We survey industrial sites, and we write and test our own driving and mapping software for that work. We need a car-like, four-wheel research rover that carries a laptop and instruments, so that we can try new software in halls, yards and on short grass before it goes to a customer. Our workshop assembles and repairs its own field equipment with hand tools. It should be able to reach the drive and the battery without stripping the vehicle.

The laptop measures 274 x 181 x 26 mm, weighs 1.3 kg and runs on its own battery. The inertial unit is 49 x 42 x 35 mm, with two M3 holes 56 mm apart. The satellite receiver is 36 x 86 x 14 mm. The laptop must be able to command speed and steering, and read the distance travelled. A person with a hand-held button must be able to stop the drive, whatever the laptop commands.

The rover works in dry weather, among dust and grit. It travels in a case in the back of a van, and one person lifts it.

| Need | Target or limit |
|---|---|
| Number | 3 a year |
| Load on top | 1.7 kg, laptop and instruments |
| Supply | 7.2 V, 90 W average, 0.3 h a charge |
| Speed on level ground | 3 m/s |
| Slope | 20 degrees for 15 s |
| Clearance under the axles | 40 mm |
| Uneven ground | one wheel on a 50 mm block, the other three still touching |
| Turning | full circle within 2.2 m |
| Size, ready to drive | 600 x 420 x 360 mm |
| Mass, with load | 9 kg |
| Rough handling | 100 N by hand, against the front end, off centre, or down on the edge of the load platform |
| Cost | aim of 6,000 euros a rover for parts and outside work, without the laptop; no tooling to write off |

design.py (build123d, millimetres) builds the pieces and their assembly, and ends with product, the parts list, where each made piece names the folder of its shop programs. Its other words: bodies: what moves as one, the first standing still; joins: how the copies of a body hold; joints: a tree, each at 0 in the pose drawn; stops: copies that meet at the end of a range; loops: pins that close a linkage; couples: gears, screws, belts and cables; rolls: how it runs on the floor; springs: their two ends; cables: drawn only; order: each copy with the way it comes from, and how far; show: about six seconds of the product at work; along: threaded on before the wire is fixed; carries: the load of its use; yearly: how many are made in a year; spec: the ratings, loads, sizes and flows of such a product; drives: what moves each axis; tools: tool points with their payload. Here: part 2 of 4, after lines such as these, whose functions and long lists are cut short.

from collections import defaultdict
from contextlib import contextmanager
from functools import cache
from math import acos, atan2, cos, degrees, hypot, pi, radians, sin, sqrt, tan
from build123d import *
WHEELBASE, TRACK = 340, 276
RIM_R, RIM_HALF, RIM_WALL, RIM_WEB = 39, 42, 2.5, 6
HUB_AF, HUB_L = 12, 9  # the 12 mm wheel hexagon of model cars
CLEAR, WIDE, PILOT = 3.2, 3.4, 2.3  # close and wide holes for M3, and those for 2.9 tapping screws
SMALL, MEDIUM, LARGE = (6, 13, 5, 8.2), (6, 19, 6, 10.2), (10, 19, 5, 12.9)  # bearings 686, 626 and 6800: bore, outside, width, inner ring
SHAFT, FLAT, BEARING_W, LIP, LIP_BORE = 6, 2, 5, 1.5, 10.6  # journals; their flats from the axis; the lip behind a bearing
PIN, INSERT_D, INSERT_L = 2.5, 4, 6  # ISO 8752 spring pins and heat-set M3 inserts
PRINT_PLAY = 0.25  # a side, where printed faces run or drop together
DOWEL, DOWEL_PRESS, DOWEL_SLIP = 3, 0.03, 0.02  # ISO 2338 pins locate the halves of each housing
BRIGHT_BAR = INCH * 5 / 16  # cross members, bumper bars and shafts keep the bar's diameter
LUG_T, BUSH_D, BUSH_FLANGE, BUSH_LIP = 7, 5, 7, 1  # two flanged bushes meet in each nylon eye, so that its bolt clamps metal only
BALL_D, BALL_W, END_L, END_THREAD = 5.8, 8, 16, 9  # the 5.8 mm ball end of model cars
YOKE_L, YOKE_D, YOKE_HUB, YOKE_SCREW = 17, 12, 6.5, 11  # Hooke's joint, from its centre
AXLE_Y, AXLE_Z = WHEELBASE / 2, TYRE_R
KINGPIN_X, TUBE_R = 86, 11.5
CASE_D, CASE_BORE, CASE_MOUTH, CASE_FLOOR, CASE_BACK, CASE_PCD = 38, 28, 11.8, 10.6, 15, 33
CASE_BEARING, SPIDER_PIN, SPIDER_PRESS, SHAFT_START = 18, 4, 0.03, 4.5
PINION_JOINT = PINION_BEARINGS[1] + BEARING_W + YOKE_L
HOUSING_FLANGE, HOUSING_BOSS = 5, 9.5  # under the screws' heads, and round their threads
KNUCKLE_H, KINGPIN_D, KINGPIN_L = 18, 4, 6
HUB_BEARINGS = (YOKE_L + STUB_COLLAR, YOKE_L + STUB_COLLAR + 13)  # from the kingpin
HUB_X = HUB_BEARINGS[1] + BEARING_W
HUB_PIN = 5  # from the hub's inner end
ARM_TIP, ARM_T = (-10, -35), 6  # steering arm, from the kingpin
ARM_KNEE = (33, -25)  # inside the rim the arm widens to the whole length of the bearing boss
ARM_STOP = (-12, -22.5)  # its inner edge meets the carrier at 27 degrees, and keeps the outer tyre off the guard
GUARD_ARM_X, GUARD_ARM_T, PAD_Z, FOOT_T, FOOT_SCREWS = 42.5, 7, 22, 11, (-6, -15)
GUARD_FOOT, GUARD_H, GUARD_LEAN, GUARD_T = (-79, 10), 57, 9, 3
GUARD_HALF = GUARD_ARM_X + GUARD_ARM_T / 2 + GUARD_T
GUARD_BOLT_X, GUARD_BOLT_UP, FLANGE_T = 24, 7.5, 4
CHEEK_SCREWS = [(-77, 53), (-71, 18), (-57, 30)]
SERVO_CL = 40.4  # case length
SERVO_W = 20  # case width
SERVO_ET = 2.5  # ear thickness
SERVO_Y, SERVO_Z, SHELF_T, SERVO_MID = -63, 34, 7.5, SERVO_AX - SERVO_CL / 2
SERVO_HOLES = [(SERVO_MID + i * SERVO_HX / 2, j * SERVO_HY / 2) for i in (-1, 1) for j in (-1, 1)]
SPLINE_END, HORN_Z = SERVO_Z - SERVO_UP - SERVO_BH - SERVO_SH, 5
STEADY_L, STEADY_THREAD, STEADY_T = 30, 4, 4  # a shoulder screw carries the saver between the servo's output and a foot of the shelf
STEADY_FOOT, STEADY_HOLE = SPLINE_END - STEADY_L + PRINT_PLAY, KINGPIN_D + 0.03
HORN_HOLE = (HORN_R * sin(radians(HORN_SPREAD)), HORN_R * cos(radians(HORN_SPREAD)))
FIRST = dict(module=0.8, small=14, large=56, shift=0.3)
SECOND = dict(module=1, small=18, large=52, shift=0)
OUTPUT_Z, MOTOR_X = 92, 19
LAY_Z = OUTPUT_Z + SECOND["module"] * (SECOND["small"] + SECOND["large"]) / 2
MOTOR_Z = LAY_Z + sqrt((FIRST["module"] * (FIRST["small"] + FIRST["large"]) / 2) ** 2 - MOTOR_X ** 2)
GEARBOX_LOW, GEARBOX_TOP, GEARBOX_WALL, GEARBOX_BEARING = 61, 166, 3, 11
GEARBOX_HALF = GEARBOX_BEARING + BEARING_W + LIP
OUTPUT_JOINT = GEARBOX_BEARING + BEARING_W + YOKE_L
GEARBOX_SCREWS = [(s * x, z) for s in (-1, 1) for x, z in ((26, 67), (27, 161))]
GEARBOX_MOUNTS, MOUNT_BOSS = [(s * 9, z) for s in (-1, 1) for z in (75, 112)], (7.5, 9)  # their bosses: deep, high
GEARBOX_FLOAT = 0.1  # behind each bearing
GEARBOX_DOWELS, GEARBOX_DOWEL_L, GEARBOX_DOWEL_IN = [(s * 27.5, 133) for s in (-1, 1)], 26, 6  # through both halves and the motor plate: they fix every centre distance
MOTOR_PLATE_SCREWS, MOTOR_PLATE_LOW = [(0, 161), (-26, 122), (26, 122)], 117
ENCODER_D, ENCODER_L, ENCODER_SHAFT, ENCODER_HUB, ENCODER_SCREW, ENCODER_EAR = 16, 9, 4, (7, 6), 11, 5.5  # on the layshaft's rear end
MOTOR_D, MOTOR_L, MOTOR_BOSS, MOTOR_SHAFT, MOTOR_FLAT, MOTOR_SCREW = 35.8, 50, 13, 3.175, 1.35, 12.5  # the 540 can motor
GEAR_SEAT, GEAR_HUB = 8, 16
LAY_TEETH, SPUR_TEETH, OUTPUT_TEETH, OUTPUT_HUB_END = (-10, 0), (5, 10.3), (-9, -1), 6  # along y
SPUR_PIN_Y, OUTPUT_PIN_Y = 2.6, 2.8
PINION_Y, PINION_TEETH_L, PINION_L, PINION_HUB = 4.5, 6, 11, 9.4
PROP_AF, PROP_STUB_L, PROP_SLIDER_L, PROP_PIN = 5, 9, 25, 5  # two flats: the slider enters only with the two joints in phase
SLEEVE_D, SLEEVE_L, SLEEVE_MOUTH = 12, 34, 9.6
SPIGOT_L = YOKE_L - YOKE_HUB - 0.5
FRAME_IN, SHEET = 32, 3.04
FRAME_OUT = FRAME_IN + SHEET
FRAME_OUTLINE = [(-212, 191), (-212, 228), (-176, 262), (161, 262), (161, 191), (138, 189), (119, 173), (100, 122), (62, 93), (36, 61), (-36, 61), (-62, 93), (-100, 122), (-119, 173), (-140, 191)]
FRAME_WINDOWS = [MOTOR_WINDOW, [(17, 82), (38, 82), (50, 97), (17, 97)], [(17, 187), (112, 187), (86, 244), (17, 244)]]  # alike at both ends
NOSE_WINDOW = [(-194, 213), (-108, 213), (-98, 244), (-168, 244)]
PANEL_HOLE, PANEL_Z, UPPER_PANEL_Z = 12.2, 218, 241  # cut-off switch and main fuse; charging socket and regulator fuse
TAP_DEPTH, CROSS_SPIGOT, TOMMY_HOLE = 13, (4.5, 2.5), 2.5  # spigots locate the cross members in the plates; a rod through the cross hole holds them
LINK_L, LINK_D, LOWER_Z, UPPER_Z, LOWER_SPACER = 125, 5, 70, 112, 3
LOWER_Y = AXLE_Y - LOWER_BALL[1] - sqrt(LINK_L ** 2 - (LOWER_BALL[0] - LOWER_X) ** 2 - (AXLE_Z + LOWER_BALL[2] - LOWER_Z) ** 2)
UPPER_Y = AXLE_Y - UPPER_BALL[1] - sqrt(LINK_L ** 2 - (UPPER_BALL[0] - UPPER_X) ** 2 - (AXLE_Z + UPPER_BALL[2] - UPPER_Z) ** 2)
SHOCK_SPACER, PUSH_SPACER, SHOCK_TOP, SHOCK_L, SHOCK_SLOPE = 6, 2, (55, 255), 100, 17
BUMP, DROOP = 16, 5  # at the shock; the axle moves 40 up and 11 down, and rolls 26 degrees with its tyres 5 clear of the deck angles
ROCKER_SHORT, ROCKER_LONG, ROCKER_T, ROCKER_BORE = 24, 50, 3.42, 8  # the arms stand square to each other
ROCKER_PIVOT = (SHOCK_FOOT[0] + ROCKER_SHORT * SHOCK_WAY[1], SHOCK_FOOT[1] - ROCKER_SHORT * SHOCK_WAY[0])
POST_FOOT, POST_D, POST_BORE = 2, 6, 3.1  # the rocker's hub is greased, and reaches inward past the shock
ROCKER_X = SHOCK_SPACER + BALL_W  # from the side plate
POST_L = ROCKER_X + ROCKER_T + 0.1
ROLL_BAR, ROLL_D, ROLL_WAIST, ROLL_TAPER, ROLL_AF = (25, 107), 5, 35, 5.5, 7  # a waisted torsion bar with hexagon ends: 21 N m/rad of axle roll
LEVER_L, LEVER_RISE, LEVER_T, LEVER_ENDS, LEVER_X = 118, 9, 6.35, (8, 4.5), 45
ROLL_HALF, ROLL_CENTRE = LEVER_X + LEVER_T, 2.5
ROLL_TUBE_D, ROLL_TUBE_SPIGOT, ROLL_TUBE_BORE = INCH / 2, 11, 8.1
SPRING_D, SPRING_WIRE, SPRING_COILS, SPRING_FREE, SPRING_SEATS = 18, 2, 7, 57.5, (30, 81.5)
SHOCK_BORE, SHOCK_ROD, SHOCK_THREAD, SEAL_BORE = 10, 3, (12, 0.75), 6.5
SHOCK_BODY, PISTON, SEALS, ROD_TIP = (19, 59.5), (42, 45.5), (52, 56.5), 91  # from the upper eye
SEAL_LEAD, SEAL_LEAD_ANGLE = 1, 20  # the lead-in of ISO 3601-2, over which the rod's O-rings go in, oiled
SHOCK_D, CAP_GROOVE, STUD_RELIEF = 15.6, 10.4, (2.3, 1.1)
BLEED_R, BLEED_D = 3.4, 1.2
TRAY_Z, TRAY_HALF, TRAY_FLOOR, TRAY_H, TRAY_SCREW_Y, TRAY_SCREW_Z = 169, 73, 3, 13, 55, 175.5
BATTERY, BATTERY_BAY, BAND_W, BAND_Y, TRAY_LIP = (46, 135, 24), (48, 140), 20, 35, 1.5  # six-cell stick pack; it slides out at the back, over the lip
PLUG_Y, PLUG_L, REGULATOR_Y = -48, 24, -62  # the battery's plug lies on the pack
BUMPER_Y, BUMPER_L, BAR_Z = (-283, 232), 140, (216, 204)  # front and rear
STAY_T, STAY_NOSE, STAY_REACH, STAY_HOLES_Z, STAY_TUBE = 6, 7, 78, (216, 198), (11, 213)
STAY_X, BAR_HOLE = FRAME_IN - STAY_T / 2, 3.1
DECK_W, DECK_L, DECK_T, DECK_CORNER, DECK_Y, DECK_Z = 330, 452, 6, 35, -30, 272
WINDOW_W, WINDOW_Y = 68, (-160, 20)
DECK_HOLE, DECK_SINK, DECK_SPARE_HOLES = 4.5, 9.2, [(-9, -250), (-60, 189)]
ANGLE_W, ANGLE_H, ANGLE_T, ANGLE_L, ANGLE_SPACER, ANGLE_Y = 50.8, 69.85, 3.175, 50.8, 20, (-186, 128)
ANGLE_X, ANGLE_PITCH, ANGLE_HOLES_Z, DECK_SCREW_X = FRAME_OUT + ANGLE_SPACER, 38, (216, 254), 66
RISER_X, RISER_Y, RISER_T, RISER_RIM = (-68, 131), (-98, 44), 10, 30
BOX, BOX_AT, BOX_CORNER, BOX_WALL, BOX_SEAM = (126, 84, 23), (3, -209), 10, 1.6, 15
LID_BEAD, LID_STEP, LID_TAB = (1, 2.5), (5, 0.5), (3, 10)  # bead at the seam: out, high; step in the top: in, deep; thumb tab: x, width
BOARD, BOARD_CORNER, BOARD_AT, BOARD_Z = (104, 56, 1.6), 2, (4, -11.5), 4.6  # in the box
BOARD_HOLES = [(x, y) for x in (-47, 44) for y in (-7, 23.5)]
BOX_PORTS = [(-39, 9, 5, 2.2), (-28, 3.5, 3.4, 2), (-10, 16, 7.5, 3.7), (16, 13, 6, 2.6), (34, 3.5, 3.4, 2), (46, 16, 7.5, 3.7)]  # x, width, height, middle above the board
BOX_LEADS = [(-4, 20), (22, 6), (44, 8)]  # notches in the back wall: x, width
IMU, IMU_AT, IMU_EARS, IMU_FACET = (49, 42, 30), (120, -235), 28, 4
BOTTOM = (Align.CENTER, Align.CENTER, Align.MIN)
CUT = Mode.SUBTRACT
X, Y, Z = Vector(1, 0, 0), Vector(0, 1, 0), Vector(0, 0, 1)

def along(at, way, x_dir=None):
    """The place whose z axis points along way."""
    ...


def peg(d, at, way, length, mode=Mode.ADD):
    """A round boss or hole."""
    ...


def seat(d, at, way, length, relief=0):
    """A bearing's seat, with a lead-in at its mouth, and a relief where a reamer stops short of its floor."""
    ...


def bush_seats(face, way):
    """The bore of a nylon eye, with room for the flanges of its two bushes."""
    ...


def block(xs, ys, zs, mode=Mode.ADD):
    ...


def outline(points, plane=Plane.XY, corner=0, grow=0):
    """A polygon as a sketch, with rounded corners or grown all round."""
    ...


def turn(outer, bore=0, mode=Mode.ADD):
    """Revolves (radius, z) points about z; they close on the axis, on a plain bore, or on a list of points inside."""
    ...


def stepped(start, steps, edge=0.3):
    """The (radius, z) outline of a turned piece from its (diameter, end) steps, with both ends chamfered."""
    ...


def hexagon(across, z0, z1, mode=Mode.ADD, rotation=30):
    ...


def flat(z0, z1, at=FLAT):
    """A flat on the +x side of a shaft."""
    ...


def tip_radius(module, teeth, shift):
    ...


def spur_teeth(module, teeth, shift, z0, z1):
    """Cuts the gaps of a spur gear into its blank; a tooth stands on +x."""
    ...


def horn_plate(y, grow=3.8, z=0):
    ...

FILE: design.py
@cache
def make_knuckle():
    """Alike above and below, so that one piece serves both sides."""
    with BuildPart() as knuckle:
        with BuildSketch(Plane.XY.offset(-KNUCKLE_H)):
            Circle(6)
            Polygon((0, 6), (0, -6), (25, -7.5), (25, 7.5), align=None)
        extrude(amount=2 * KNUCKLE_H)
        chamfer(knuckle.edges().filter_by(Axis.Y).group_by(Axis.X)[-1], 8)
        block((-7, HUB_BEARINGS[0]), (-10, 10), (-9, 9), CUT)
        peg(21, (HUB_BEARINGS[0], 0, 0), X, HUB_X - HUB_BEARINGS[0])
        with BuildSketch(Plane.XY.offset(-ARM_T / 2)):
            Polygon((HUB_BEARINGS[0] + 0.5, -7), ARM_STOP, (ARM_TIP[0] - 2, ARM_TIP[1] + 4), (ARM_TIP[0] + 2, ARM_TIP[1] - 4), ARM_KNEE, (HUB_X - 0.5, -7), align=None)
            with Locations(ARM_TIP):
                Circle(4.8)
        extrude(amount=ARM_T)
        bush_seats(Vector(*ARM_TIP, -LUG_T / 2), Z)
        peg(LIP_BORE, (YOKE_L, 0, 0), X, HUB_X, CUT)
        seat(SMALL[1], (HUB_BEARINGS[0], 0, 0), X, BEARING_W, relief=0.8)
        seat(SMALL[1], (HUB_X, 0, 0), -X, BEARING_W, relief=0.8)
        peg(CLEAR, (0, 0, -KNUCKLE_H), Z, 2 * KNUCKLE_H, CUT)
        for side in (-1, 1):  # inserts for the kingpins
            peg(INSERT_D, (0, 0, side * KNUCKLE_H), Z * -side, INSERT_L, CUT)
    return knuckle.part


CASE_OUTSIDE = stepped(-CASE_MOUTH, [(CASE_D, CASE_BACK), (12, CASE_BEARING), (LARGE[0], CASE_BEARING + BEARING_W)])
CASE_INSIDE = [(CASE_BORE / 2 + 0.3, -CASE_MOUTH), (CASE_BORE / 2, 0.3 - CASE_MOUTH), (CASE_BORE / 2, CASE_FLOOR), (3.05, CASE_FLOOR), (3.05, CASE_BEARING + BEARING_W)]
CASE_TAP_DEPTH = 6.5


@cache
def make_differential_case():
    with BuildPart() as case:
        turn(CASE_OUTSIDE, CASE_INSIDE)
        peg(SPIDER_PIN - SPIDER_PRESS, (-CASE_D, 0, 0), X, 2 * CASE_D, CUT)
        with Locations((0, 0, -CASE_MOUTH)), PolarLocations(CASE_PCD / 2, 4, start_angle=45):
            Cylinder(1, CASE_TAP_DEPTH, align=BOTTOM, mode=CUT)
            Cylinder(0.8, CASE_TAP_DEPTH + 1.5, align=BOTTOM, mode=CUT)
    return case.part


HALF_SHAFT_END = KINGPIN_X - YOKE_HUB - 0.5
HALF_SHAFT = stepped(SHAFT_START, [(SHAFT, CASE_BEARING + BEARING_W + 0.3), (BRIGHT_BAR, KINGPIN_X - YOKE_L - BEARING_W), (SHAFT, HALF_SHAFT_END)])
HALF_SHAFT_FLATS = [(SHAFT_START, CASE_FLOOR + 0.4), (HALF_SHAFT_END - 8, HALF_SHAFT_END)]


@cache
def make_half_shaft():
    with BuildPart() as shaft:
        turn(HALF_SHAFT)
        for span in HALF_SHAFT_FLATS:
            flat(*span)
    return shaft.part


STUB_SHOULDER = HUB_X + HUB_L + RIM_WEB - 3
STUB_END, STUB_RELIEF = STUB_SHOULDER + 10.5, (3, 1.6)
STUB_AXLE = stepped(YOKE_HUB + 0.5, [(SHAFT, YOKE_L), (BRIGHT_BAR, HUB_BEARINGS[0]), (SHAFT, STUB_SHOULDER), (STUB_RELIEF[0], STUB_SHOULDER + STUB_RELIEF[1]), (4, STUB_END)], 0.45)
STUB_FLAT = (YOKE_HUB + 0.5, YOKE_HUB + 8.5)


@cache
def make_stub_axle():
    with BuildPart() as shaft:
        turn(STUB_AXLE)
        flat(*STUB_FLAT)
        peg(PIN, (-4, 0, HUB_X + HUB_PIN), X, 8, CUT)
    return shaft.part


HUB_BLANK = stepped(0, [(8, 1), (13.6, HUB_L)], 0.2)


@cache
def make_drive_hub():
    with BuildPart() as hub:
        turn(HUB_BLANK, SHAFT + 0.02)
        hexagon(HUB_AF, 0, HUB_L, Mode.INTERSECT)
        peg(PIN, (-8, 0, HUB_PIN), X, 16, CUT)
    return hub.part


RIM_SEAT = KINGPIN_X + HUB_X + HUB_L - TRACK / 2  # the face that bears on the hub, from the wheel's middle


@cache
def make_rim():
    """z points outward."""
    inside, web = RIM_R - RIM_WALL, RIM_SEAT + RIM_WEB
    with BuildPart() as rim:
        turn([(RIM_R + 3, -RIM_HALF - 2), (RIM_R + 3, -RIM_HALF), (RIM_R, -RIM_HALF), (RIM_R, RIM_HALF), (RIM_R + 3, RIM_HALF), (RIM_R + 3, RIM_HALF + 2)], 2 * inside)
        turn([(11, RIM_SEAT - 7), (13, RIM_SEAT + 1), (inside + 1, web + 14), (inside + 1, web + 18.5), (11, web)], 4.2)  # dished web
        hexagon(HUB_AF + 0.2, RIM_SEAT - 7, RIM_SEAT, CUT)
        peg(SHAFT + 0.2, (0, 0, RIM_SEAT), Z, RIM_WEB - 2.5, CUT)
        with Locations((0, 0, RIM_SEAT - 8)), PolarLocations(25, 6):
            Cylinder(6.5, 50, align=BOTTOM, mode=CUT)
        peg(2.5, (0, 0, -20), X, RIM_R, CUT)  # the tyre breathes through it
    return rim.part


# ---- Servo guard. Its plane has z out of the face, x across and y up the face.
GUARD_FACE = Plane(origin=(0, *GUARD_FOOT), x_dir=X, z_dir=(0, -cos(radians(GUARD_LEAN)), -sin(radians(GUARD_LEAN))))


def behind_guard(up, deep):
    """(y, z) of a point so far up the guard's face and behind it."""
    point = GUARD_FACE.from_local_coords((0, up, -deep))
    return point.Y, point.Z


@cache
def make_guard():
    inner = GUARD_HALF - GUARD_T
    with BuildPart() as guard:
        extrude(outline([behind_guard(0, 0), behind_guard(GUARD_H, 0), behind_guard(GUARD_H, 12), (-50, 33), (-50, 25), behind_guard(0, 12)], Plane.YZ), GUARD_HALF, both=True)
        fillet([e for e in guard.edges() if abs(e.length - GUARD_H) < 0.01], 2.9)
        extrude(outline([behind_guard(-5, GUARD_T), behind_guard(GUARD_H - GUARD_T, GUARD_T), behind_guard(GUARD_H - GUARD_T, 50), behind_guard(-5, 50)], Plane.YZ), inner, both=True, mode=CUT)
        with Locations(GUARD_FACE):
            for x, wide in ((-35, 14), (0, 32), (28, 12)):  # slots in the top lip
                with Locations((x, GUARD_H, -6.5)):
                    Box(wide, 8, 5, mode=CUT)
            with Locations((-GUARD_BOLT_X, GUARD_BOLT_UP), (GUARD_BOLT_X, GUARD_BOLT_UP)):
                Hole(CLEAR / 2, GUARD_T + 0.5)
        for y, z in CHEEK_SCREWS:
            peg(CLEAR, (-GUARD_HALF, y, z), X, 2 * GUARD_HALF, CUT)
    return guard.part


@cache
def make_guard_arm():
    top = PAD_Z + FOOT_T
    with BuildPart() as arm:
        extrude(outline([(-2, PAD_Z), (-2, top), (-52, top + 1.5), behind_guard(GUARD_H - 6, 12), behind_guard(GUARD_H - 6, GUARD_T + 0.3), behind_guard(1, GUARD_T + 0.3), behind_guard(1, 13), (-52, PAD_Z)], Plane.YZ), GUARD_ARM_T / 2, both=True)
        block((-4.4, 4.4), (-21, -2), (PAD_Z, top + 1))
        block((-13, 13), (-25, -19.5), (top - 4, top + 1))  # cross rib
        for y in FOOT_SCREWS:
            peg(CLEAR, (0, y, PAD_Z), Z, 12, CUT)
        for y, z in CHEEK_SCREWS:
            peg(PILOT, (-5, y, z), X, 10, CUT)
    return arm.part


def guard_flange(low, high):
    """The flange by which the servo shelf hangs on the guard's two bolts."""
    extrude(outline([behind_guard(u, d) for u, d in ((low, GUARD_T), (high, GUARD_T), (high, GUARD_T + FLANGE_T), (low, GUARD_T + FLANGE_T))], Plane.YZ), GUARD_BOLT_X + 6, both=True)
    for side in (-1, 1):
        peg(CLEAR, GUARD_FACE.from_local_coords((side * GUARD_BOLT_X, GUARD_BOLT_UP)), -GUARD_FACE.z_dir, GUARD_T + FLANGE_T, CUT)


@cache
def make_servo_shelf():
    top = SERVO_Z - SERVO_ET
    with BuildPart() as shelf:
        block((-38.6, GUARD_BOLT_X + 6), (-77.5, SERVO_Y + 14), (top - SHELF_T, top))
        guard_flange(2, 20)
        foot, back = STEADY_FOOT + STEADY_T, SERVO_Y - 5.5
        extrude(outline([behind_guard(3, GUARD_T), behind_guard(3, GUARD_T + FLANGE_T), (back, 9), (back, foot), (SERVO_Y, foot), (SERVO_Y, STEADY_FOOT), (back - 1, STEADY_FOOT), (back - 4.5, foot + 2)], Plane.YZ), 9, both=True)
        peg(11, (0, SERVO_Y, STEADY_FOOT), Z, STEADY_T)
        peg(STEADY_HOLE, (0, SERVO_Y, STEADY_FOOT), Z, STEADY_T, CUT)
        with Locations((0, SERVO_Y, top)):
            with Locations((SERVO_MID, 0)):
                Box(SERVO_CL + 0.5, SERVO_W + 0.5, 2 * SHELF_T, mode=CUT)
            with Locations(*SERVO_HOLES):
                Hole(PILOT / 2, SHELF_T)
    return shelf.part


@cache
def make_lock_post():
    """A bridge on the rear axle's pads, well inside the tyres. It holds the rear steering rods where the saver holds the front ones"""
    high, outer, inner = FOOT_T + 1, GUARD_ARM_X + 4.4, GUARD_ARM_X - 4.4
    half = [(outer, -2), (outer, -48), (30, SERVO_Y - 2), (0, SERVO_Y - 2), (0, SERVO_Y + 9), (26, SERVO_Y + 9), (inner, -42), (inner, -2)]
    with BuildPart() as post:
        for side in (-1, 1):
            extrude(outline([(side * x, y) for x, y in half], Plane.XY.offset(PAD_Z)), high)
            for y in FOOT_SCREWS:
                peg(CLEAR, (side * GUARD_ARM_X, y, PAD_Z), Z, high, CUT)
        block((-8, 8), (SERVO_Y - 2, SERVO_Y + 9), (HORN_Z, PAD_Z))
        extrude(horn_plate(SERVO_Y, 4.6, HORN_Z), ARM_T / 2, both=True)
        for side in (-1, 1):
            peg(INSERT_D, (side * HORN_HOLE[0], SERVO_Y + HORN_HOLE[1], HORN_Z - ARM_T / 2), Z, ARM_T, CUT)
    return post.part


# ================================================================ Gearbox and propeller shafts
def gearbox_half(side):
    """What the rear (1) and front (-1) halves share; they meet at y = 0."""
    middle, high, way = (GEARBOX_LOW + GEARBOX_TOP) / 2, GEARBOX_TOP - GEARBOX_LOW, Y * side
    with BuildPart() as half:
        with BuildSketch(Plane.XZ), Locations((0, middle)):
            RectangleRounded(2 * FRAME_IN, high, 5)
        extrude(amount=GEARBOX_HALF, dir=way)
        with BuildSketch(Plane.XZ):
            with Locations((0, middle)):
                Rectangle(2 * (FRAME_IN - GEARBOX_WALL), high - 2 * GEARBOX_WALL)
            with Locations(*GEARBOX_SCREWS):
                Circle(5, mode=CUT)
            with Locations(*[(s * (FRAME_IN - MOUNT_BOSS[0] / 2), z) for s in (-1, 1) for z in {z for _, z in GEARBOX_MOUNTS}]):
                Rectangle(*MOUNT_BOSS, mode=CUT)
            with Locations(*GEARBOX_DOWELS):
                Circle(3.7, mode=CUT)
        extrude(amount=GEARBOX_HALF - GEARBOX_WALL, dir=way, mode=CUT)
        for z in (OUTPUT_Z, LAY_Z):
            peg(19, (0, side * GEARBOX_BEARING, z), way, BEARING_W)
            seat(SMALL[1], (0, side * GEARBOX_BEARING, z), way, BEARING_W + GEARBOX_FLOAT)
            peg(LIP_BORE, (0, 0, z), way, GEARBOX_HALF, CUT)
        for y, z in GEARBOX_MOUNTS:  # right through the bosses; the screws shut them
            for s in (-1, 1):
                peg(PILOT, (s * FRAME_IN, y, z), X * -s, MOUNT_BOSS[0], CUT)
    return half.part


@cache
def make_gearbox_front():
    with BuildPart() as half:
        add(gearbox_half(-1))
        for x, z in GEARBOX_SCREWS:
            peg(CLEAR, (x, 0, z), -Y, GEARBOX_HALF, CUT)
            peg(6.4, (x, -HOUSING_FLANGE, z), -Y, GEARBOX_HALF, CUT)
        for x, z in GEARBOX_DOWELS:
            peg(DOWEL + DOWEL_SLIP, (x, 0, z), -Y, GEARBOX_DOWEL_IN + 1, CUT)
    return half.part


@cache
def make_gearbox_rear():
    with BuildPart() as half:
        add(gearbox_half(1))
        for x, z in MOTOR_PLATE_SCREWS:
            peg(7, (x, GEARBOX_HALF, z), -Y, 6.6)
            peg(PILOT, (x, GEARBOX_HALF, z), -Y, 6.6, CUT)
        for x, z in GEARBOX_SCREWS:
            peg(PILOT, (x, 0, z), Y, 9, CUT)
        for x, z in GEARBOX_DOWELS:
            peg(DOWEL - DOWEL_PRESS, (x, 0, z), Y, GEARBOX_HALF, CUT)
        for side in (-1, 1):
            peg(15, (side * MOTOR_X, GEARBOX_HALF, MOTOR_Z), -Y, GEARBOX_WALL, CUT)
            for dz in (-MOTOR_SCREW, MOTOR_SCREW):  # room for the motor screws' heads
                peg(6.6, (side * MOTOR_X, GEARBOX_HALF, MOTOR_Z + dz), -Y, 2, CUT)
    return half.part


MOTOR_PILOT, ENCODER_HOLE = MOTOR_BOSS + 0.03, ENCODER_SHAFT + 1


@cache
def make_motor_plate():
    with BuildPart() as plate:
        with BuildSketch():
            with Locations((0, (MOTOR_PLATE_LOW + GEARBOX_TOP) / 2)):
                RectangleRounded(2 * FRAME_IN - 1, GEARBOX_TOP - MOTOR_PLATE_LOW, 4)
            with Locations((-MOTOR_X, MOTOR_Z), (MOTOR_X, MOTOR_Z)):
                Circle(MOTOR_PILOT / 2, mode=CUT)
                with Locations((0, -MOTOR_SCREW), (0, MOTOR_SCREW)):
                    Circle(WIDE / 2, mode=CUT)
            with Locations(*MOTOR_PLATE_SCREWS):
                Circle(WIDE / 2, mode=CUT)
            with Locations(*GEARBOX_DOWELS):
                Circle((DOWEL + DOWEL_SLIP) / 2, mode=CUT)
            with Locations((0, LAY_Z)):
                Circle(ENCODER_HOLE / 2, mode=CUT)
                with Locations((-ENCODER_SCREW, 0), (ENCODER_SCREW, 0)):
                    Circle(1, mode=CUT)
        extrude(amount=SHEET)
    return plate.part


PINION_BLANK = stepped(0, [(2 * tip_radius(FIRST["module"], FIRST["small"], FIRST["shift"]), PINION_TEETH_L), (PINION_HUB, PINION_L)], 0.2)
PINION_SCREW_Z = (PINION_TEETH_L + PINION_L) / 2


@cache
def make_motor_pinion():
    with BuildPart() as gear:
        turn(PINION_BLANK, MOTOR_SHAFT + 0.01)
        spur_teeth(FIRST["module"], FIRST["small"], FIRST["shift"], 0, PINION_TEETH_L)
        peg(3, (0, 0, PINION_SCREW_Z), X, 6, CUT)
    return gear.part


SPUR_BLANK = stepped(LAY_TEETH[1], [(GEAR_HUB, SPUR_TEETH[0]), (2 * tip_radius(FIRST["module"], FIRST["large"], -FIRST["shift"]), SPUR_TEETH[1])], 0.2)


@cache
def make_spur_gear():
    with BuildPart() as gear:
        turn(SPUR_BLANK, GEAR_SEAT + 0.02)
        spur_teeth(FIRST["module"], FIRST["large"], -FIRST["shift"], *SPUR_TEETH)
        peg(PIN, (-GEAR_HUB / 2, 0, SPUR_PIN_Y), X, GEAR_HUB, CUT)
    return gear.part


OUTPUT_BLANK = stepped(OUTPUT_TEETH[0], [(2 * tip_radius(SECOND["module"], SECOND["large"], 0), OUTPUT_TEETH[1]), (GEAR_HUB, OUTPUT_HUB_END)], 0.2)


@cache
def make_output_gear():
    with BuildPart() as gear:
        turn(OUTPUT_BLANK, BRIGHT_BAR + 0.02)
        spur_teeth(SECOND["module"], SECOND["large"], 0, *OUTPUT_TEETH)
        peg(PIN, (-GEAR_HUB / 2, 0, OUTPUT_PIN_Y), X, GEAR_HUB, CUT)
    return gear.part


LAYSHAFT = stepped(-GEARBOX_BEARING - BEARING_W, [(SHAFT, -GEARBOX_BEARING), (GEAR_SEAT, LAY_TEETH[0]), (2 * tip_radius(SECOND["module"], SECOND["small"], 0), LAY_TEETH[1]),
                                                  (GEAR_SEAT, GEARBOX_BEARING), (SHAFT, GEARBOX_BEARING + BEARING_W), (ENCODER_SHAFT, GEARBOX_HALF + SHEET + ENCODER_HUB[1])])


@cache
def make_layshaft():
    with BuildPart() as shaft:
        turn(LAYSHAFT)
        spur_teeth(SECOND["module"], SECOND["small"], 0, *LAY_TEETH)
        peg(PIN, (-GEAR_SEAT, 0, SPUR_PIN_Y), X, 2 * GEAR_SEAT, CUT)
    return shaft.part


OUTPUT_END = OUTPUT_JOINT - YOKE_HUB - 0.5
OUTPUT_SHAFT = stepped(-OUTPUT_END, [(SHAFT, -GEARBOX_BEARING), (BRIGHT_BAR, GEARBOX_BEARING), (SHAFT, OUTPUT_END)])
OUTPUT_FLATS = [(-OUTPUT_END, 8 - OUTPUT_END), (OUTPUT_END - 8, OUTPUT_END)]


@cache
def make_output_shaft():
    with BuildPart() as shaft:
        turn(OUTPUT_SHAFT)
        for span in OUTPUT_FLATS:
            flat(*span)
        peg(PIN, (-GEAR_SEAT, 0, OUTPUT_PIN_Y), X, 2 * GEAR_SEAT, CUT)
    return shaft.part


PROP_STUB, PROP_SLIDER = [stepped(-SPIGOT_L, [(SHAFT, 0), (BRIGHT_BAR, length)], 0.5) for length in (PROP_STUB_L, PROP_SLIDER_L)]
PROP_FLAT, PROP_RUN_OUT = (-SPIGOT_L, 8 - SPIGOT_L), -0.4


def propeller_end(profile):
    """A spigot for the yoke, and two flats for the sleeve."""
    turn(profile)
    flat(*PROP_FLAT)
    for side in (-1, 1):
        block((side * PROP_AF / 2, side * BRIGHT_BAR), (-BRIGHT_BAR, BRIGHT_BAR), (PROP_RUN_OUT, profile[-1][1]), CUT)


@cache
def make_propeller_stub():
    with BuildPart() as stub:
        propeller_end(PROP_STUB)
        peg(PIN, (-4, 0, PROP_PIN), X, 8, CUT)
    return stub.part


@cache
def make_propeller_slider():
    """It reaches 18 into the greased sleeve, and 16 at full droop."""
    with BuildPart() as slider:
        propeller_end(PROP_SLIDER)
    return slider.part


SLEEVE, SLEEVE_BORE = stepped(0, [(SLEEVE_D, SLEEVE_L)], 0.5), (PROP_AF + 0.08, 8.02)


@cache
def make_propeller_sleeve():
    with BuildPart() as sleeve:
        turn(SLEEVE)
        Box(*SLEEVE_BORE, SLEEVE_L, align=BOTTOM, mode=CUT)
        with Locations((0, 0, SLEEVE_L)):
            CounterSinkHole(SLEEVE_BORE[0] / 2 - 0.1, SLEEVE_MOUTH / 2, counter_sink_angle=90)  # lead-in
        peg(PIN, (-SLEEVE_D, 0, PROP_PIN), X, 2 * SLEEVE_D, CUT)
    return sleeve.part


# ================================================================ Frame and suspension
def both_ends(*points):
    return [(end * y, z) for y, z in points for end in (-1, 1)]


STAY_HOLES = [(y - end * STAY_REACH, z) for y, end in zip(BUMPER_Y, (-1, 1)) for z in STAY_HOLES_Z]
ANGLE_HOLES = [(y + end * ANGLE_PITCH / 2, z) for y in ANGLE_Y for end, z in zip((-1, 1), ANGLE_HOLES_Z)]
CROSS_HOLES = [*both_ends((LOWER_Y, LOWER_Z), SHOCK_TOP, ROCKER_PIVOT), *ANGLE_HOLES[1:]]
FRAME_HOLES = sorted({*both_ends((UPPER_Y, UPPER_Z), (TRAY_SCREW_Y, TRAY_SCREW_Z)), *GEARBOX_MOUNTS, *STAY_HOLES})


@cache
def make_side_plate():
    """Its x and y are the rover's y and z. The mill breaks its edges by EDGE_BREAK."""
    with BuildPart() as plate:
        with BuildSketch():
            add(outline(FRAME_OUTLINE, corner=6))
            for window in [NOSE_WINDOW, *[[(end * y, z) for y, z in w] for w in FRAME_WINDOWS for end in (-1, 1)]]:
                add(outline(window, corner=4), mode=CUT)
            with Locations(*FRAME_HOLES):
                Circle(CLEAR / 2, mode=CUT)
            with Locations(*both_ends(ROLL_BAR)):
                Circle(ROLL_TUBE_SPIGOT / 2 + 0.1, mode=CUT)
            with Locations(*CROSS_HOLES):
                Circle(CROSS_SPIGOT[0] / 2 + 0.1, mode=CUT)
            with Locations((0, PANEL_Z), (0, UPPER_PANEL_Z)):
                Circle(PANEL_HOLE / 2, mode=CUT)
        extrude(amount=SHEET)
    return plate.part


def tapped_bar(profile):
    with BuildPart() as bar:
        turn(profile)
        for z, way in ((profile[0][1], Z), (profile[-1][1], -Z)):
            peg(3, (0, 0, z), way, TAP_DEPTH, CUT)
            peg(2.5, (0, 0, z), way, TAP_DEPTH + 2, CUT)
    return bar.part


STAY_TUBE_L = 2 * (FRAME_IN - STAY_T)
STAY_BAR = stepped(0, [(BRIGHT_BAR, STAY_TUBE_L)])
CROSS_BAR = stepped(-CROSS_SPIGOT[1], [(CROSS_SPIGOT[0], 0), (BRIGHT_BAR, 2 * FRAME_IN), (CROSS_SPIGOT[0], 2 * FRAME_IN + CROSS_SPIGOT[1])], 0.2)


@cache
def make_cross_member():
    with BuildPart() as member:
        add(tapped_bar(CROSS_BAR))
        peg(TOMMY_HOLE, (-BRIGHT_BAR, 0, FRAME_IN), X, 2 * BRIGHT_BAR, CUT)
    return member.part


@cache
def make_stay_tube():
    return tapped_bar(STAY_BAR)


LINK_TUBE_L, LINK_BORE = LINK_L - 2 * END_L, 3.2
LINK_TUBE = stepped(0, [(LINK_D, LINK_TUBE_L)])


@cache
def make_link_tube():
    with BuildPart() as tube:
        turn(LINK_TUBE, LINK_BORE)
    return tube.part


ROCKER_EYES = [(ROCKER_LONG, 0), (0, ROCKER_SHORT)]


@cache
def make_rocker():
    with BuildPart() as rocker:
        with BuildSketch():
            add(outline([(0, 0), *ROCKER_EYES], grow=5.8))
            add(outline([(8, 2), (33, 2), (8, 13.5)], corner=2), mode=CUT)
            Circle(ROCKER_BORE / 2, mode=CUT)
            with Locations(*ROCKER_EYES):
                Circle(1.5, mode=CUT)
        extrude(amount=ROCKER_T)
    return rocker.part


ROCKER_POST = stepped(0, [(9, POST_FOOT), (POST_D - 0.04, POST_L)], 0.2)
ROCKER_HUB = stepped(POST_FOOT + 0.05, [(10.5, ROCKER_X), (ROCKER_BORE + 0.04, ROCKER_X + ROCKER_T)])
HUB_BORE = POST_D + 0.03  # pressing the hub in closes it to size


@cache
def make_rocker_hub():
    with BuildPart() as hub:
        turn(ROCKER_HUB, HUB_BORE)
    return hub.part


@cache
def make_rocker_post():
    with BuildPart() as post:
        turn(ROCKER_POST, POST_BORE)
    return post.part


LEVER_AF = ROLL_AF + 0.1


@cache
def make_roll_lever():
    root, tip = LEVER_ENDS
    touch = Vector(1, 0).rotate(Axis.Z, degrees(acos((root - tip) / LEVER_L)))
    other, eye = Vector(touch.X, -touch.Y), Vector(LEVER_L, 0)
    with BuildPart() as lever:
        with BuildSketch():
            with BuildLine():
                ThreePointArc(touch * root, (-root, 0), other * root)
                Line(other * root, eye + other * tip)
                ThreePointArc(eye + other * tip, (LEVER_L + tip, 0), eye + touch * tip)
                Line(eye + touch * tip, touch * root)
            make_face()
            with Locations(eye):
                Circle(CLEAR / 2, mode=CUT)
        extrude(amount=LEVER_T)
        hexagon(LEVER_AF, 0, LEVER_T, CUT, rotation=0)
        peg(3, (0, 0, LEVER_T / 2), Y, root, CUT)  # its set screw takes up the hexagon's play
    return lever.part


ROLL_END = [(ROLL_D / 2, ROLL_WAIST), (BRIGHT_BAR / 2, ROLL_WAIST + ROLL_TAPER), (BRIGHT_BAR / 2, ROLL_HALF - 0.5), (BRIGHT_BAR / 2 - 0.5, ROLL_HALF)]
ROLL_PROFILE = [*[(r, -z) for r, z in ROLL_END[::-1]], *ROLL_END]


@cache
def make_roll_bar():
    with BuildPart() as bar:
        turn(ROLL_PROFILE)
        for side in (-1, 1):
            with BuildSketch(Plane.XY.offset(side * LEVER_X)):
                Circle(BRIGHT_BAR)
                RegularPolygon(ROLL_AF / 2, 6, major_radius=False, rotation=30, mode=CUT)
            extrude(amount=side * LEVER_T, mode=CUT)
        turn([(0.01, ROLL_HALF - ROLL_CENTRE / 2), (ROLL_CENTRE / 2, ROLL_HALF)], mode=CUT)  # centre hole
    return bar.part


ROLL_TUBE = stepped(0.2 - LEVER_X, [(ROLL_TUBE_SPIGOT, -FRAME_IN), (ROLL_TUBE_D, FRAME_IN), (ROLL_TUBE_SPIGOT, LEVER_X - 0.2)], 0.5)


@cache
def make_roll_tube():
    """It lies between the side plates, and carries the bar's journals next to the levers."""
    with BuildPart() as tube:
        turn(ROLL_TUBE, ROLL_TUBE_BORE)
    return tube.part

# ---- Shock absorber; z runs from the upper eye to the lower. Its 800 cSt oil, with a bubble of air for the rod's volume, is left undrawn
SPRING_GUIDE = SPRING_D - 2 * SPRING_WIRE - 0.5
SHOCK_OUTSIDE = stepped(SHOCK_BODY[0], [(SHOCK_D, SPRING_SEATS[0] - 3), (SPRING_D + 0.6, SPRING_SEATS[0]), (SPRING_GUIDE, SHOCK_BODY[1])], 0.4)
CAP_SEAL_BORE, CAP_SEAL_L, CAP_THREAD_END = 12.8, 2, 25.5
SHOCK_FLOOR = PISTON[1] + DROOP
SHOCK_INSIDE = [(r, z) for d, *span in ((CAP_SEAL_BORE, SHOCK_BODY[0], SHOCK_BODY[0] + CAP_SEAL_L), (SHOCK_THREAD[0], SHOCK_BODY[0] + CAP_SEAL_L, CAP_THREAD_END), (SHOCK_THREAD[0] - SHOCK_THREAD[1], CAP_THREAD_END, CAP_THREAD_END + 1.5),
                                        (SHOCK_BORE, CAP_THREAD_END + 1.5, SHOCK_FLOOR), (SHOCK_ROD + 0.1, SHOCK_FLOOR, SEALS[0]), (SEAL_BORE, SEALS[0], SHOCK_BODY[1])) for r, z in zip((d / 2, d / 2), span)]
SHOCK_INSIDE[:1] = [(CAP_SEAL_BORE / 2 + 0.3, SHOCK_BODY[0]), (CAP_SEAL_BORE / 2, SHOCK_BODY[0] + 0.3)]  # lead-in for the cap's O-ring
SHOCK_INSIDE[-1:] = [(SEAL_BORE / 2, SHOCK_BODY[1] - SEAL_LEAD), (SEAL_BORE / 2 + SEAL_LEAD * tan(radians(SEAL_LEAD_ANGLE)), SHOCK_BODY[1])]  # and for those of the rod
SHOCK_CAP = stepped(END_L - 7.5, [(3, END_L - STUD_RELIEF[1]), (STUD_RELIEF[0], END_L), (SHOCK_D, SHOCK_BODY[0]), (CAP_GROOVE, SHOCK_BODY[0] + CAP_SEAL_L), (SHOCK_THREAD[0], CAP_THREAD_END - 1.5)], 0.4)
SHOCK_GUIDE = stepped(SEALS[1], [(SEAL_BORE + 0.05, SHOCK_BODY[1]), (11, SHOCK_BODY[1] + 1.5)])
SHOCK_PISTON = stepped(PISTON[0], [(SHOCK_BORE - 0.08, PISTON[1])], 0.2)
SPRING_SEAT = stepped(SPRING_SEATS[1] - 1.5, [(SPRING_GUIDE, SPRING_SEATS[1]), (SPRING_D + 0.6, SHOCK_L - END_L)])
BUFFER = (SHOCK_GUIDE[-1][1] + BUMP, SPRING_SEAT[0][1])
SHOCK_SHAFT = stepped(PISTON[0], [(SHOCK_ROD, ROD_TIP)])
ROD_THREADS = [(PISTON[0], PISTON[1] + 0.5), (SPRING_SEATS[1] - 2, ROD_TIP)]


@cache
def make_shock_body():
    with BuildPart() as body:
        turn(SHOCK_OUTSIDE, SHOCK_INSIDE)
    return body.part


@cache
def make_shock_cap():
    with BuildPart() as cap:
        turn(SHOCK_CAP)
    return cap.part


@cache
def make_shock_guide():
    with BuildPart() as guide:
        turn(SHOCK_GUIDE, SHOCK_ROD + 0.1)
    return guide.part


@cache
def make_shock_piston():
    with BuildPart() as piston:
        turn(SHOCK_PISTON, 3)
        for side in (-1, 1):
            peg(BLEED_D, (side * BLEED_R, 0, PISTON[0]), Z, 4, CUT)
    return piston.part


@cache
def make_shock_shaft():
    with BuildPart() as shaft:
        turn(SHOCK_SHAFT)
    return shaft.part


@cache
def make_spring_seat():
    with BuildPart() as seat:
        turn(SPRING_SEAT, 3)
    return seat.part


@cache
def make_spring():
    with BuildPart() as spring:
        turn([(SPRING_D / 2, 0), (SPRING_D / 2, SPRING_SEATS[1] - SPRING_SEATS[0])], SPRING_D - 2 * SPRING_WIRE)
    return spring.part


@cache
def make_battery_tray():
    with BuildPart() as tray:
        block((-FRAME_IN, FRAME_IN), (-TRAY_HALF, TRAY_HALF), (0, TRAY_H))
        with Locations((0, 0, TRAY_FLOOR)):
            Box(*BATTERY_BAY, TRAY_H, align=BOTTOM, mode=CUT)
        for side in (-1, 1):
            block((side * (BATTERY_BAY[0] / 2 + 2.5), side * FRAME_IN), (6 - TRAY_SCREW_Y, TRAY_SCREW_Y - 6), (0, TRAY_H), CUT)
            block((side * (BATTERY[0] / 2 - 0.2), side * (BATTERY[0] / 2 + 1.8)), (BAND_Y - BAND_W / 2 - 1, BAND_Y + BAND_W / 2 + 1), (0, TRAY_H), CUT)  # for the band
            for end in (-1, 1):
                peg(PILOT, (side * FRAME_IN, end * TRAY_SCREW_Y, TRAY_SCREW_Z - TRAY_Z), X * -side, 7, CUT)
        block((-BATTERY_BAY[0] / 2, BATTERY_BAY[0] / 2), (0, TRAY_HALF), (TRAY_FLOOR + TRAY_LIP, TRAY_H), CUT)
        with Locations((0, 2, TRAY_FLOOR), (0, -34, TRAY_FLOOR)):
            Hole(13)  # air for the pack
    return tray.part


@cache
def make_bumper_stay():
    """Its x runs from the bars to the frame, its y is the rover's z. Its underside arches over the guard at full bump"""
    with BuildPart() as stay:
        with BuildSketch():
            add(outline([(-STAY_NOSE, BAR_Z[0] + STAY_NOSE), (STAY_REACH + 5.5, STAY_HOLES_Z[0] + 9), (STAY_REACH + 5.5, STAY_HOLES_Z[1] - 6), (STAY_REACH - 8, STAY_HOLES_Z[1] - 6), (STAY_REACH - 17, BAR_Z[1] + 1), (24, BAR_Z[1] + 1), (5, BAR_Z[1] - STAY_NOSE), (-STAY_NOSE, BAR_Z[1] - STAY_NOSE)], corner=5))
            with Locations(*[(0, z) for z in BAR_Z]):
                Circle(BRIGHT_BAR / 2 + 0.1, mode=CUT)
            with Locations(STAY_TUBE, *[(STAY_REACH, z) for z in STAY_HOLES_Z]):
                Circle(CLEAR / 2, mode=CUT)
        extrude(amount=STAY_T / 2, both=True)
        peg(PILOT, (0, BAR_Z[1] - STAY_NOSE, 0), Y, 24, CUT)  # a screw from below pins both bars
        block((17, 26), (BAR_Z[0] + 5, BAR_Z[0] + 10), (-1.5, 1.5), CUT)
        for side in (-1, 1):
            extrude(outline([(30, 210), (STAY_REACH - 12, 210), (STAY_REACH - 12, 219), (30, 218)], Plane.XY.offset(side * STAY_T / 2), corner=3), 1.5, both=True, mode=CUT)
    return stay.part


BUMPER_BAR = stepped(-BUMPER_L / 2, [(BRIGHT_BAR, BUMPER_L / 2)], 0.8)


@cache
def make_bumper_bar():
    with BuildPart() as bar:
        turn(BUMPER_BAR)
        for side in (-1, 1):
            peg(BAR_HOLE, (-BRIGHT_BAR, 0, side * STAY_X), X, 2 * BRIGHT_BAR, CUT)
    return bar.part


# ================================================================ Deck
ANGLE_BOLTS = [(end * ANGLE_PITCH / 2, DECK_Z - DECK_T - z) for end in (-1, 1) for z in ANGLE_HOLES_Z]


@cache
def make_deck_angle():
    """Its corner lies on z; the level leg runs along x, the upright one along y."""
    with BuildPart() as angle:
        extrude(outline([(0, 0), (ANGLE_W, 0), (ANGLE_W, ANGLE_T), (ANGLE_T, ANGLE_T), (ANGLE_T, ANGLE_H), (0, ANGLE_H)]), ANGLE_L / 2, both=True)
        for z, y in ANGLE_BOLTS:
            peg(CLEAR, (0, y, z), X, ANGLE_T, CUT)
        peg(DECK_HOLE, (DECK_SCREW_X - ANGLE_X, 0, 0), Y, ANGLE_T, CUT)
    return angle.part


DECK_SCREWS = [(side * DECK_SCREW_X, y) for side in (-1, 1) for y in ANGLE_Y]
BOARD_SCREWS = [(BOX_AT[0] + BOARD_AT[0] + x, BOX_AT[1] + BOARD_AT[1] + y) for x, y in BOARD_HOLES]
IMU_SCREWS = [(IMU_AT[0] + side * IMU_EARS, IMU_AT[1]) for side in (-1, 1)]


@cache
def make_deck():
    with BuildPart() as deck:
        with BuildSketch():
            with Locations((0, DECK_Y)):
                RectangleRounded(DECK_W, DECK_L, DECK_CORNER)
            with Locations((0, sum(WINDOW_Y) / 2)):
                RectangleRounded(WINDOW_W, WINDOW_Y[1] - WINDOW_Y[0], 4, mode=CUT)
            with Locations(*DECK_SPARE_HOLES):
                Circle(DECK_HOLE / 2, mode=CUT)
            with Locations(*BOARD_SCREWS, *IMU_SCREWS):  # for through bolts
                Circle(WIDE / 2, mode=CUT)
        extrude(amount=DECK_T)
        with Locations(*[(x, y, DECK_T) for x, y in DECK_SCREWS]):
            CounterSinkHole(DECK_HOLE / 2, DECK_SINK / 2, counter_sink_angle=90)
    return deck.part


@cache
def make_riser():
    """A foam frame, open under the netbook's vents."""
    wide, long = RISER_X[1] - RISER_X[0], RISER_Y[1] - RISER_Y[0]
    with BuildPart() as riser:
        with BuildSketch():
            RectangleRounded(wide, long, 4)
            RectangleRounded(wide - 2 * RISER_RIM, long - 2 * RISER_RIM, 6, mode=CUT)
        extrude(amount=RISER_T)
    return riser.part


def box_outline(z, inset=0):
    with BuildSketch(Plane.XY.offset(z)) as sketch:
        RectangleRounded(BOX[0] - 2 * inset, BOX[1] - 2 * inset, BOX_CORNER - inset)
    return sketch.sketch


BOX_LIP, CATCH_W, CATCH, TONGUE_GAP, TONGUE_T = 4, 22, 0.8, 0.7, 1.2


@cache
def make_box():
    with BuildPart() as box:
        extrude(box_outline(0), BOX_SEAM)
        fillet(box.edges().group_by(Axis.Z)[0], 2.5)
        extrude(box_outline(BOX_WALL, BOX_WALL), BOX_SEAM, mode=CUT)
        for x, y in BOARD_HOLES:
            at = (BOARD_AT[0] + x, BOARD_AT[1] + y, 0)
            peg(6.5, at, Z, BOARD_Z)
            peg(WIDE, at, Z, BOARD_Z, CUT)
        with BuildSketch(Plane.XZ.offset(BOX[1] / 2)):
            for x, wide, high, middle in BOX_PORTS:
                with Locations((x, BOARD_Z + BOARD[2] + middle)):
                    RectangleRounded(wide, high, 1.5)
        extrude(amount=-BOX_WALL, mode=CUT)
        for x, wide in BOX_LEADS:
            block((x - wide / 2, x + wide / 2), (BOX[1] / 2 - 3, BOX[1] / 2), (BOX_SEAM - 6, BOX_SEAM), CUT)
        for side in (-1, 1):  # windows for the lid's catches
            block((side * (BOX[0] / 2 - 3), side * BOX[0] / 2), (-CATCH_W / 2 - 0.5, CATCH_W / 2 + 0.5), (BOX_SEAM - BOX_LIP - 3.5, BOX_SEAM - BOX_LIP), CUT)
    return box.part


@cache
def make_box_lid():
    """z = 0 is the seam. A tongue at each end catches in the box's window, where a fingernail frees it."""
    high, wall = BOX[2] - BOX_SEAM, BOX[0] / 2 - BOX_WALL
    with BuildPart() as lid:
        extrude(box_outline(0), high)
        fillet(lid.edges().group_by(Axis.Z)[-1], 3)
        extrude(box_outline(0, -LID_BEAD[0]), LID_BEAD[1])
        block((LID_TAB[0] - LID_TAB[1] / 2, LID_TAB[0] + LID_TAB[1] / 2), (-BOX[1] / 2, -BOX[1] / 2 - 2.5), (0, 2 * LID_BEAD[1]))
        extrude(box_outline(high, LID_STEP[0]), -LID_STEP[1], mode=CUT)
        extrude(box_outline(0, BOX_WALL), high - BOX_WALL, mode=CUT)
        for side in (-1, 1):
            back, hook = -TONGUE_GAP - TONGUE_T, -BOX_LIP - PRINT_PLAY
            tongue = [(-TONGUE_GAP, high - 1), (-TONGUE_GAP, 0), (-PRINT_PLAY, -0.8), (-PRINT_PLAY, hook), (CATCH, hook), (CATCH, hook - 0.4), (-0.5, hook - 2.8), (back, hook - 2.8), (back, high - 1)]
            extrude(outline([(side * (wall + x), z) for x, z in tongue], Plane.XZ), CATCH_W / 2, both=True)
            for x in (-30, 25):  # locating tabs
                inside = BOX[1] / 2 - BOX_WALL
                block((x - 5, x + 5), (side * inside, side * (inside - 1.4)), (0, high - 1))
                block((x - 5, x + 5), (side * (inside - PRINT_PLAY), side * (inside - 1.4)), (-1.5, 0))
    return lid.part


@cache
def make_control_board():
    with BuildPart() as board:
        with BuildSketch():
            RectangleRounded(*BOARD[:2], BOARD_CORNER)
            with Locations(*BOARD_HOLES):
                Circle(CLEAR / 2, mode=CUT)
        extrude(amount=BOARD[2])
    return board.part


# ================================================================ Putting it together
# Each fit_ function places its copies, gives them to their bodies, and notes joins, joints and the order of assembly.
PLACES, BODIES = defaultdict(list), defaultdict(list, frame=[])
JOINS, JOINTS, LOOPS, COUPLES, STOPS, SPRINGS, WHEELS = [], [], [], [], [], [], []
STEPS, FRAMES = [[]], [Location()]


@contextmanager
def within(place):
    """Places and directions count from here."""
    FRAMES.append(FRAMES[-1] * place)
    yield
    FRAMES.pop()


@contextmanager
def bench(name):
    """These steps are done aside; "@name" is put as one."""
    STEPS.append([])
    yield "@" + name
    steps = STEPS.pop()
    STEPS[-1].append({"group": name, "steps": steps})


def spot(point):
    return [round(v, 4) for v in (FRAMES[-1] * Location(Vector(point))).position]


def heading(way):
    return [round(a - b, 4) for a, b in zip(spot(way), spot((0, 0, 0)))]


def side_name(side):
    return "left" if heading(X * side)[0] < 0 else "right"


def copy(piece, place, body):
    PLACES[piece].append(FRAMES[-1] * place)
    BODIES[body].append(name := f"{piece}-{len(PLACES[piece])}")
    return name


def put(names, come=None, travel=40, **how):
    if isinstance(come, list):
        how["path"] = [heading(move) for move in come]
    elif come is not None:
        how.update({"from": heading(come), "travel": travel})
    STEPS[-1].append({"put": [names] if isinstance(names, str) else list(names), **how})


def fit(piece, place, body, come=None, travel=40, **how):
    put(name := copy(piece, place, body), come, travel, **how)
    return name


def screw(piece, at, out, body, travel=45):
    """A screw whose head bears at a point and faces out."""
    return fit(piece, along(at, out), body, Vector(out), travel)


def fit_insert(at, out, body, host):
    JOINS.append([screw("Insert M3", at, out, body), host, "press"])  # it is pressed in hot, and the plastic flows into its knurl


def fit_bushes(face, way, body, host):
    """Into an eye that starts at a face and lies along way."""
    for at, inward in ((face, way), (face + way * LUG_T, -way)):
        JOINS.append([fit("Lug bush", along(at, inward), body, -inward, 4), host, "press"])


def joint(name, kind, on, at, axis, **more):
    JOINTS.append({"name": name, "type": kind, "on": on, "moves": name, "at": spot(at), "axis": heading(axis), **more})


def loop(one, other, at, axis=None):
    LOOPS.append({"between": [one, other], "at": spot(at), **({"type": "ball"} if axis is None else {"axis": heading(axis)})})


def trunnions(cross, yoke, at, pin):
    """The two pins by which a joint's cross takes its second yoke along."""
    for side in (-1, 1):
        loop(cross, yoke, at + pin * side * (YOKE_D / 2 - 1), pin)


def couple(follows, drive, ratio, follower, driver):
    COUPLES.append({"follows": follows, "drive": drive, "ratio": ratio, "between": [follower, driver]})


def fit_bearing(number, at, way, shaft, housing, come):
    rings = [copy(f"Bearing {number} {ring}", along(at, way), body) for ring, body in (("inner", shaft), ("outer", housing))]
    put(rings, come, 30)
    return rings


def fit_hooke_joint(at, near, far, bodies):
    """near, far: (way of the hub, way of its set screw). It slides onto the near shaft, whose screw is set."""
    pins = [way.cross(screw_way) for way, screw_way in (near, far)]
    put([copy("Joint yoke", along(at, *near), bodies[0]), copy("Joint cross", along(at, pins[0].cross(pins[1]), pins[0]), bodies[1]), copy("Joint yoke", along(at, *far), bodies[2])], -near[0], 25)
    set_yoke(at, near, bodies[0])
    return pins


def set_yoke(at, yoke, body):
    screw("Set screw M3x3", Vector(at) + yoke[0] * YOKE_SCREW + yoke[1] * (FLAT + 3), yoke[1], body, 12)


def fit_ball_end(at, shank, axis, body, mount, come=None):
    socket = copy("Ball socket", along(at, shank, axis - shank * axis.dot(shank)), body)
    put([socket, copy("Ball", along(at, axis), mount)], come, 15)


def build_link(name, one, other, axis, tube=False):
    """A threaded rod with a ball end at each of two (point, body) mounts, locked by a tube or a nut; the first mount carries it."""
    (a, on), (b, to) = [(Vector(point), body) for point, body in (one, other)]
    way, length = (b - a).normalized(), 5 * round(((b - a).length - 2 * END_L + 15) / 5)  # 7 to 8.5 in each ball end
    with bench(name) as group:
        fit(f"Threaded rod {length}", along((a + b + way * length) / 2, way), name)
        if tube:
            fit("Link tube", along(a + way * END_L, way), name, way, length)
        else:
            fit("Nut M3", along(b - way * END_L, -way, axis - way * axis.dot(way)), name, way, 15)
        fit_ball_end(a, way, axis, name, on, -way)
        fit_ball_end(b, -way, axis, name, to, way)
    if on != to:
        joint(name, "ball", on, a, way)
        if name != "front lower link right" and name != "rear lower link right":
            loop(name, to, b)
        else:
            joint(to, "ball", name, b, way)
    return group


PROP_NEAR, PROP_FAR = Vector(0, -OUTPUT_JOINT, OUTPUT_Z), Vector(0, PINION_JOINT - AXLE_Y, AXLE_Z)
PROP_WAY = (PROP_FAR - PROP_NEAR).normalized()
HALVES = {"front": Location(), "rear": Location((0, 0, 0), (0, 0, 180))}
AXLE_CENTRE = Vector(0, -AXLE_Y, AXLE_Z)
ROLL_PIVOT, LEVER_WAY = Vector(0, -ROLL_BAR[0], ROLL_BAR[1]), (-Y).rotate(Axis.X, -LEVER_RISE)
LEVER_TIP = ROLL_PIVOT + LEVER_WAY * LEVER_L


def on_y(z, angle=0, x=0, y=0):
    """A shaft along y, turned from upright."""
    return along((x, y, z), Y, (sin(radians(angle)), 0, cos(radians(angle))))


def stance(steering=0, front=(0, 0), rear=(0, 0)):
    """The steering's angle, and the travel of the left and right shocks at each end."""
    return {"steering": steering, **{f"{end} {side} shock rod": travel for end, pair in (("front", front), ("rear", rear)) for side, travel in zip(("left", "right"), pair)}}


def build_gearbox():
    lay_angle = 180 / SECOND["small"]
    joint("drive", "hinge", "frame", (0, 0, OUTPUT_Z), Y, after=stance())
    joint("layshaft", "hinge", "frame", (0, 0, LAY_Z), Y)
    gears = {}
    for body, shaft, gear, z, angle, pin_y in (("drive", "Output shaft", "Output gear", OUTPUT_Z, 0, OUTPUT_PIN_Y), ("layshaft", "Layshaft", "Spur gear", LAY_Z, lay_angle, SPUR_PIN_Y)):
        place = on_y(z, angle)
        with bench(body + " set"):
            gears[shaft] = fit(shaft, place, body)
            gears[gear] = fit(gear, place, body, Y)
            with within(place):
                JOINS.append([fit("Spring pin 16", along((-GEAR_HUB / 2, 0, pin_y), X), body, X), gears[shaft], "press"])
            for side in (-1, 1):
                fit_bearing(686, (0, side * GEARBOX_BEARING, z), Y * side, body, "frame", Y * side)
    couple("layshaft", "drive", -SECOND["large"] / SECOND["small"], gears["Layshaft"], gears["Output gear"])
    with bench("motor set"):
        face = GEARBOX_HALF + SHEET
        fit("Motor plate", along((0, face, 0), -Y, X), "frame")
        for side in (-1, 1):
            rotor, at = f"{side_name(side)} rotor", Vector(side * MOTOR_X, face, MOTOR_Z)
            line, pitch = degrees(atan2(side * MOTOR_X, MOTOR_Z - LAY_Z)), 360 / FIRST["small"]
            place = on_y(MOTOR_Z, (line + 180 + pitch / 2 - (lay_angle - line) * FIRST["large"] / FIRST["small"]) % pitch, at.X, PINION_Y)
            put([copy("Motor", along(at, -Y, Z), "frame"), copy("Motor shaft", along(at, -Y, Plane(place).x_dir), rotor)], Y, 20)
            for dz in (-MOTOR_SCREW, MOTOR_SCREW):
                screw("Screw M3x6", at + Vector(0, -SHEET, dz), -Y, "frame")
            pinion = fit("Motor pinion", place, rotor, -Y, 15)
            with within(place):
                screw("Set screw M3x3", (MOTOR_FLAT + 3, 0, PINION_SCREW_Z), X, rotor, 25)
            joint(rotor, "hinge", "frame", at, Y)
            couple(rotor, "layshaft", -FIRST["large"] / FIRST["small"], pinion, gears["Spur gear"])
    with bench("gearbox") as group:
        front = fit("Gearbox front", Location(), "frame")
        put("@drive set", Y, 50)
        put("@layshaft set", Y, 50)
        with bench("gearbox rear set") as rear_set:
            rear = fit("Gearbox rear", Location(), "frame")
            for x, z in GEARBOX_DOWELS:
                JOINS.append([fit("Pin 3x26", along((x, -GEARBOX_DOWEL_IN, z), Y), "frame", Y), rear, "press"])
        put(rear_set, Y)
        for x, z in GEARBOX_SCREWS:
            screw("Tapping screw 2.9x13", (x, -HOUSING_FLANGE, z), -Y, "frame")
        JOINS.append([fit("Speed controller", along((0, -GEARBOX_HALF, MOTOR_Z - 6), -Y, X), "frame", -Y), front, "glue"])  # foam tape, undrawn
        for end, half in HALVES.items():
            with within(half):
                cross, sleeve = f"{end} gearbox cross", f"{end} propeller sleeve"
                pins = fit_hooke_joint(PROP_NEAR, (Y, Z), (PROP_WAY, X), ("drive", cross, sleeve))
                joint(cross, "hinge", "drive", PROP_NEAR, pins[0])
                joint(sleeve, "hinge", cross, PROP_NEAR, pins[1])
                place = along(PROP_NEAR + PROP_WAY * YOKE_L, PROP_WAY, X)
                stub = fit("Propeller stub", place, sleeve, PROP_WAY, 15)
                set_yoke(PROP_NEAR, (PROP_WAY, X), sleeve)
                fit("Propeller sleeve", place, sleeve, PROP_WAY, 25)
                with within(place):
                    JOINS.append([fit("Spring pin 12", along((-SLEEVE_D / 2, 0, PROP_PIN), X), sleeve, X), stub, "press"])
    return group


def fit_frame():
    gearbox = build_gearbox()
    with bench("tray set") as tray_set:
        tray = fit("Battery tray", Location((0, 0, TRAY_Z)), "frame")
        JOINS.append([fit("Regulator", along((0, REGULATOR_Y, TRAY_Z), -Z, X), "frame", -Z), tray, "glue"])  # foam tape, undrawn
    plates = []
    for side, units in ((-1, ("Fuse holder", "Regulator fuse holder")), (1, ("Cut off switch", "Charging socket"))):
        with bench(side_name(side) + " plate") as plate:
            fit("Side plate", along((FRAME_IN if side > 0 else -FRAME_OUT, 0, 0), X, Y), "frame")
            for unit, z in zip(units, (PANEL_Z, UPPER_PANEL_Z)):
                fit(unit, along((side * FRAME_IN, 0, z), X * side, Y), "frame", X * -side)
                fit("Panel nut", along((side * FRAME_OUT, 0, z), X * side), "frame", X * side)
        plates.append(plate)
    put(plates[0])  # it lies flat, and the members stand in its holes
    put(gearbox, X, 80)
    put(tray_set, X, 80)
    for y, z in CROSS_HOLES:
        fit("Cross member", along((-FRAME_IN, y, z), X), "frame", X, 80)
    for y, z in both_ends(ROLL_BAR):
        fit("Roll tube", along((0, y, z), X), "frame", X, 100)
    put(plates[1], X, 60)
    for side in (-1, 1):
        for y, z in [*GEARBOX_MOUNTS, *both_ends((TRAY_SCREW_Y, TRAY_SCREW_Z))]:
            screw("Tapping screw 2.9x9.5", (side * FRAME_OUT, y, z), X * side, "frame")
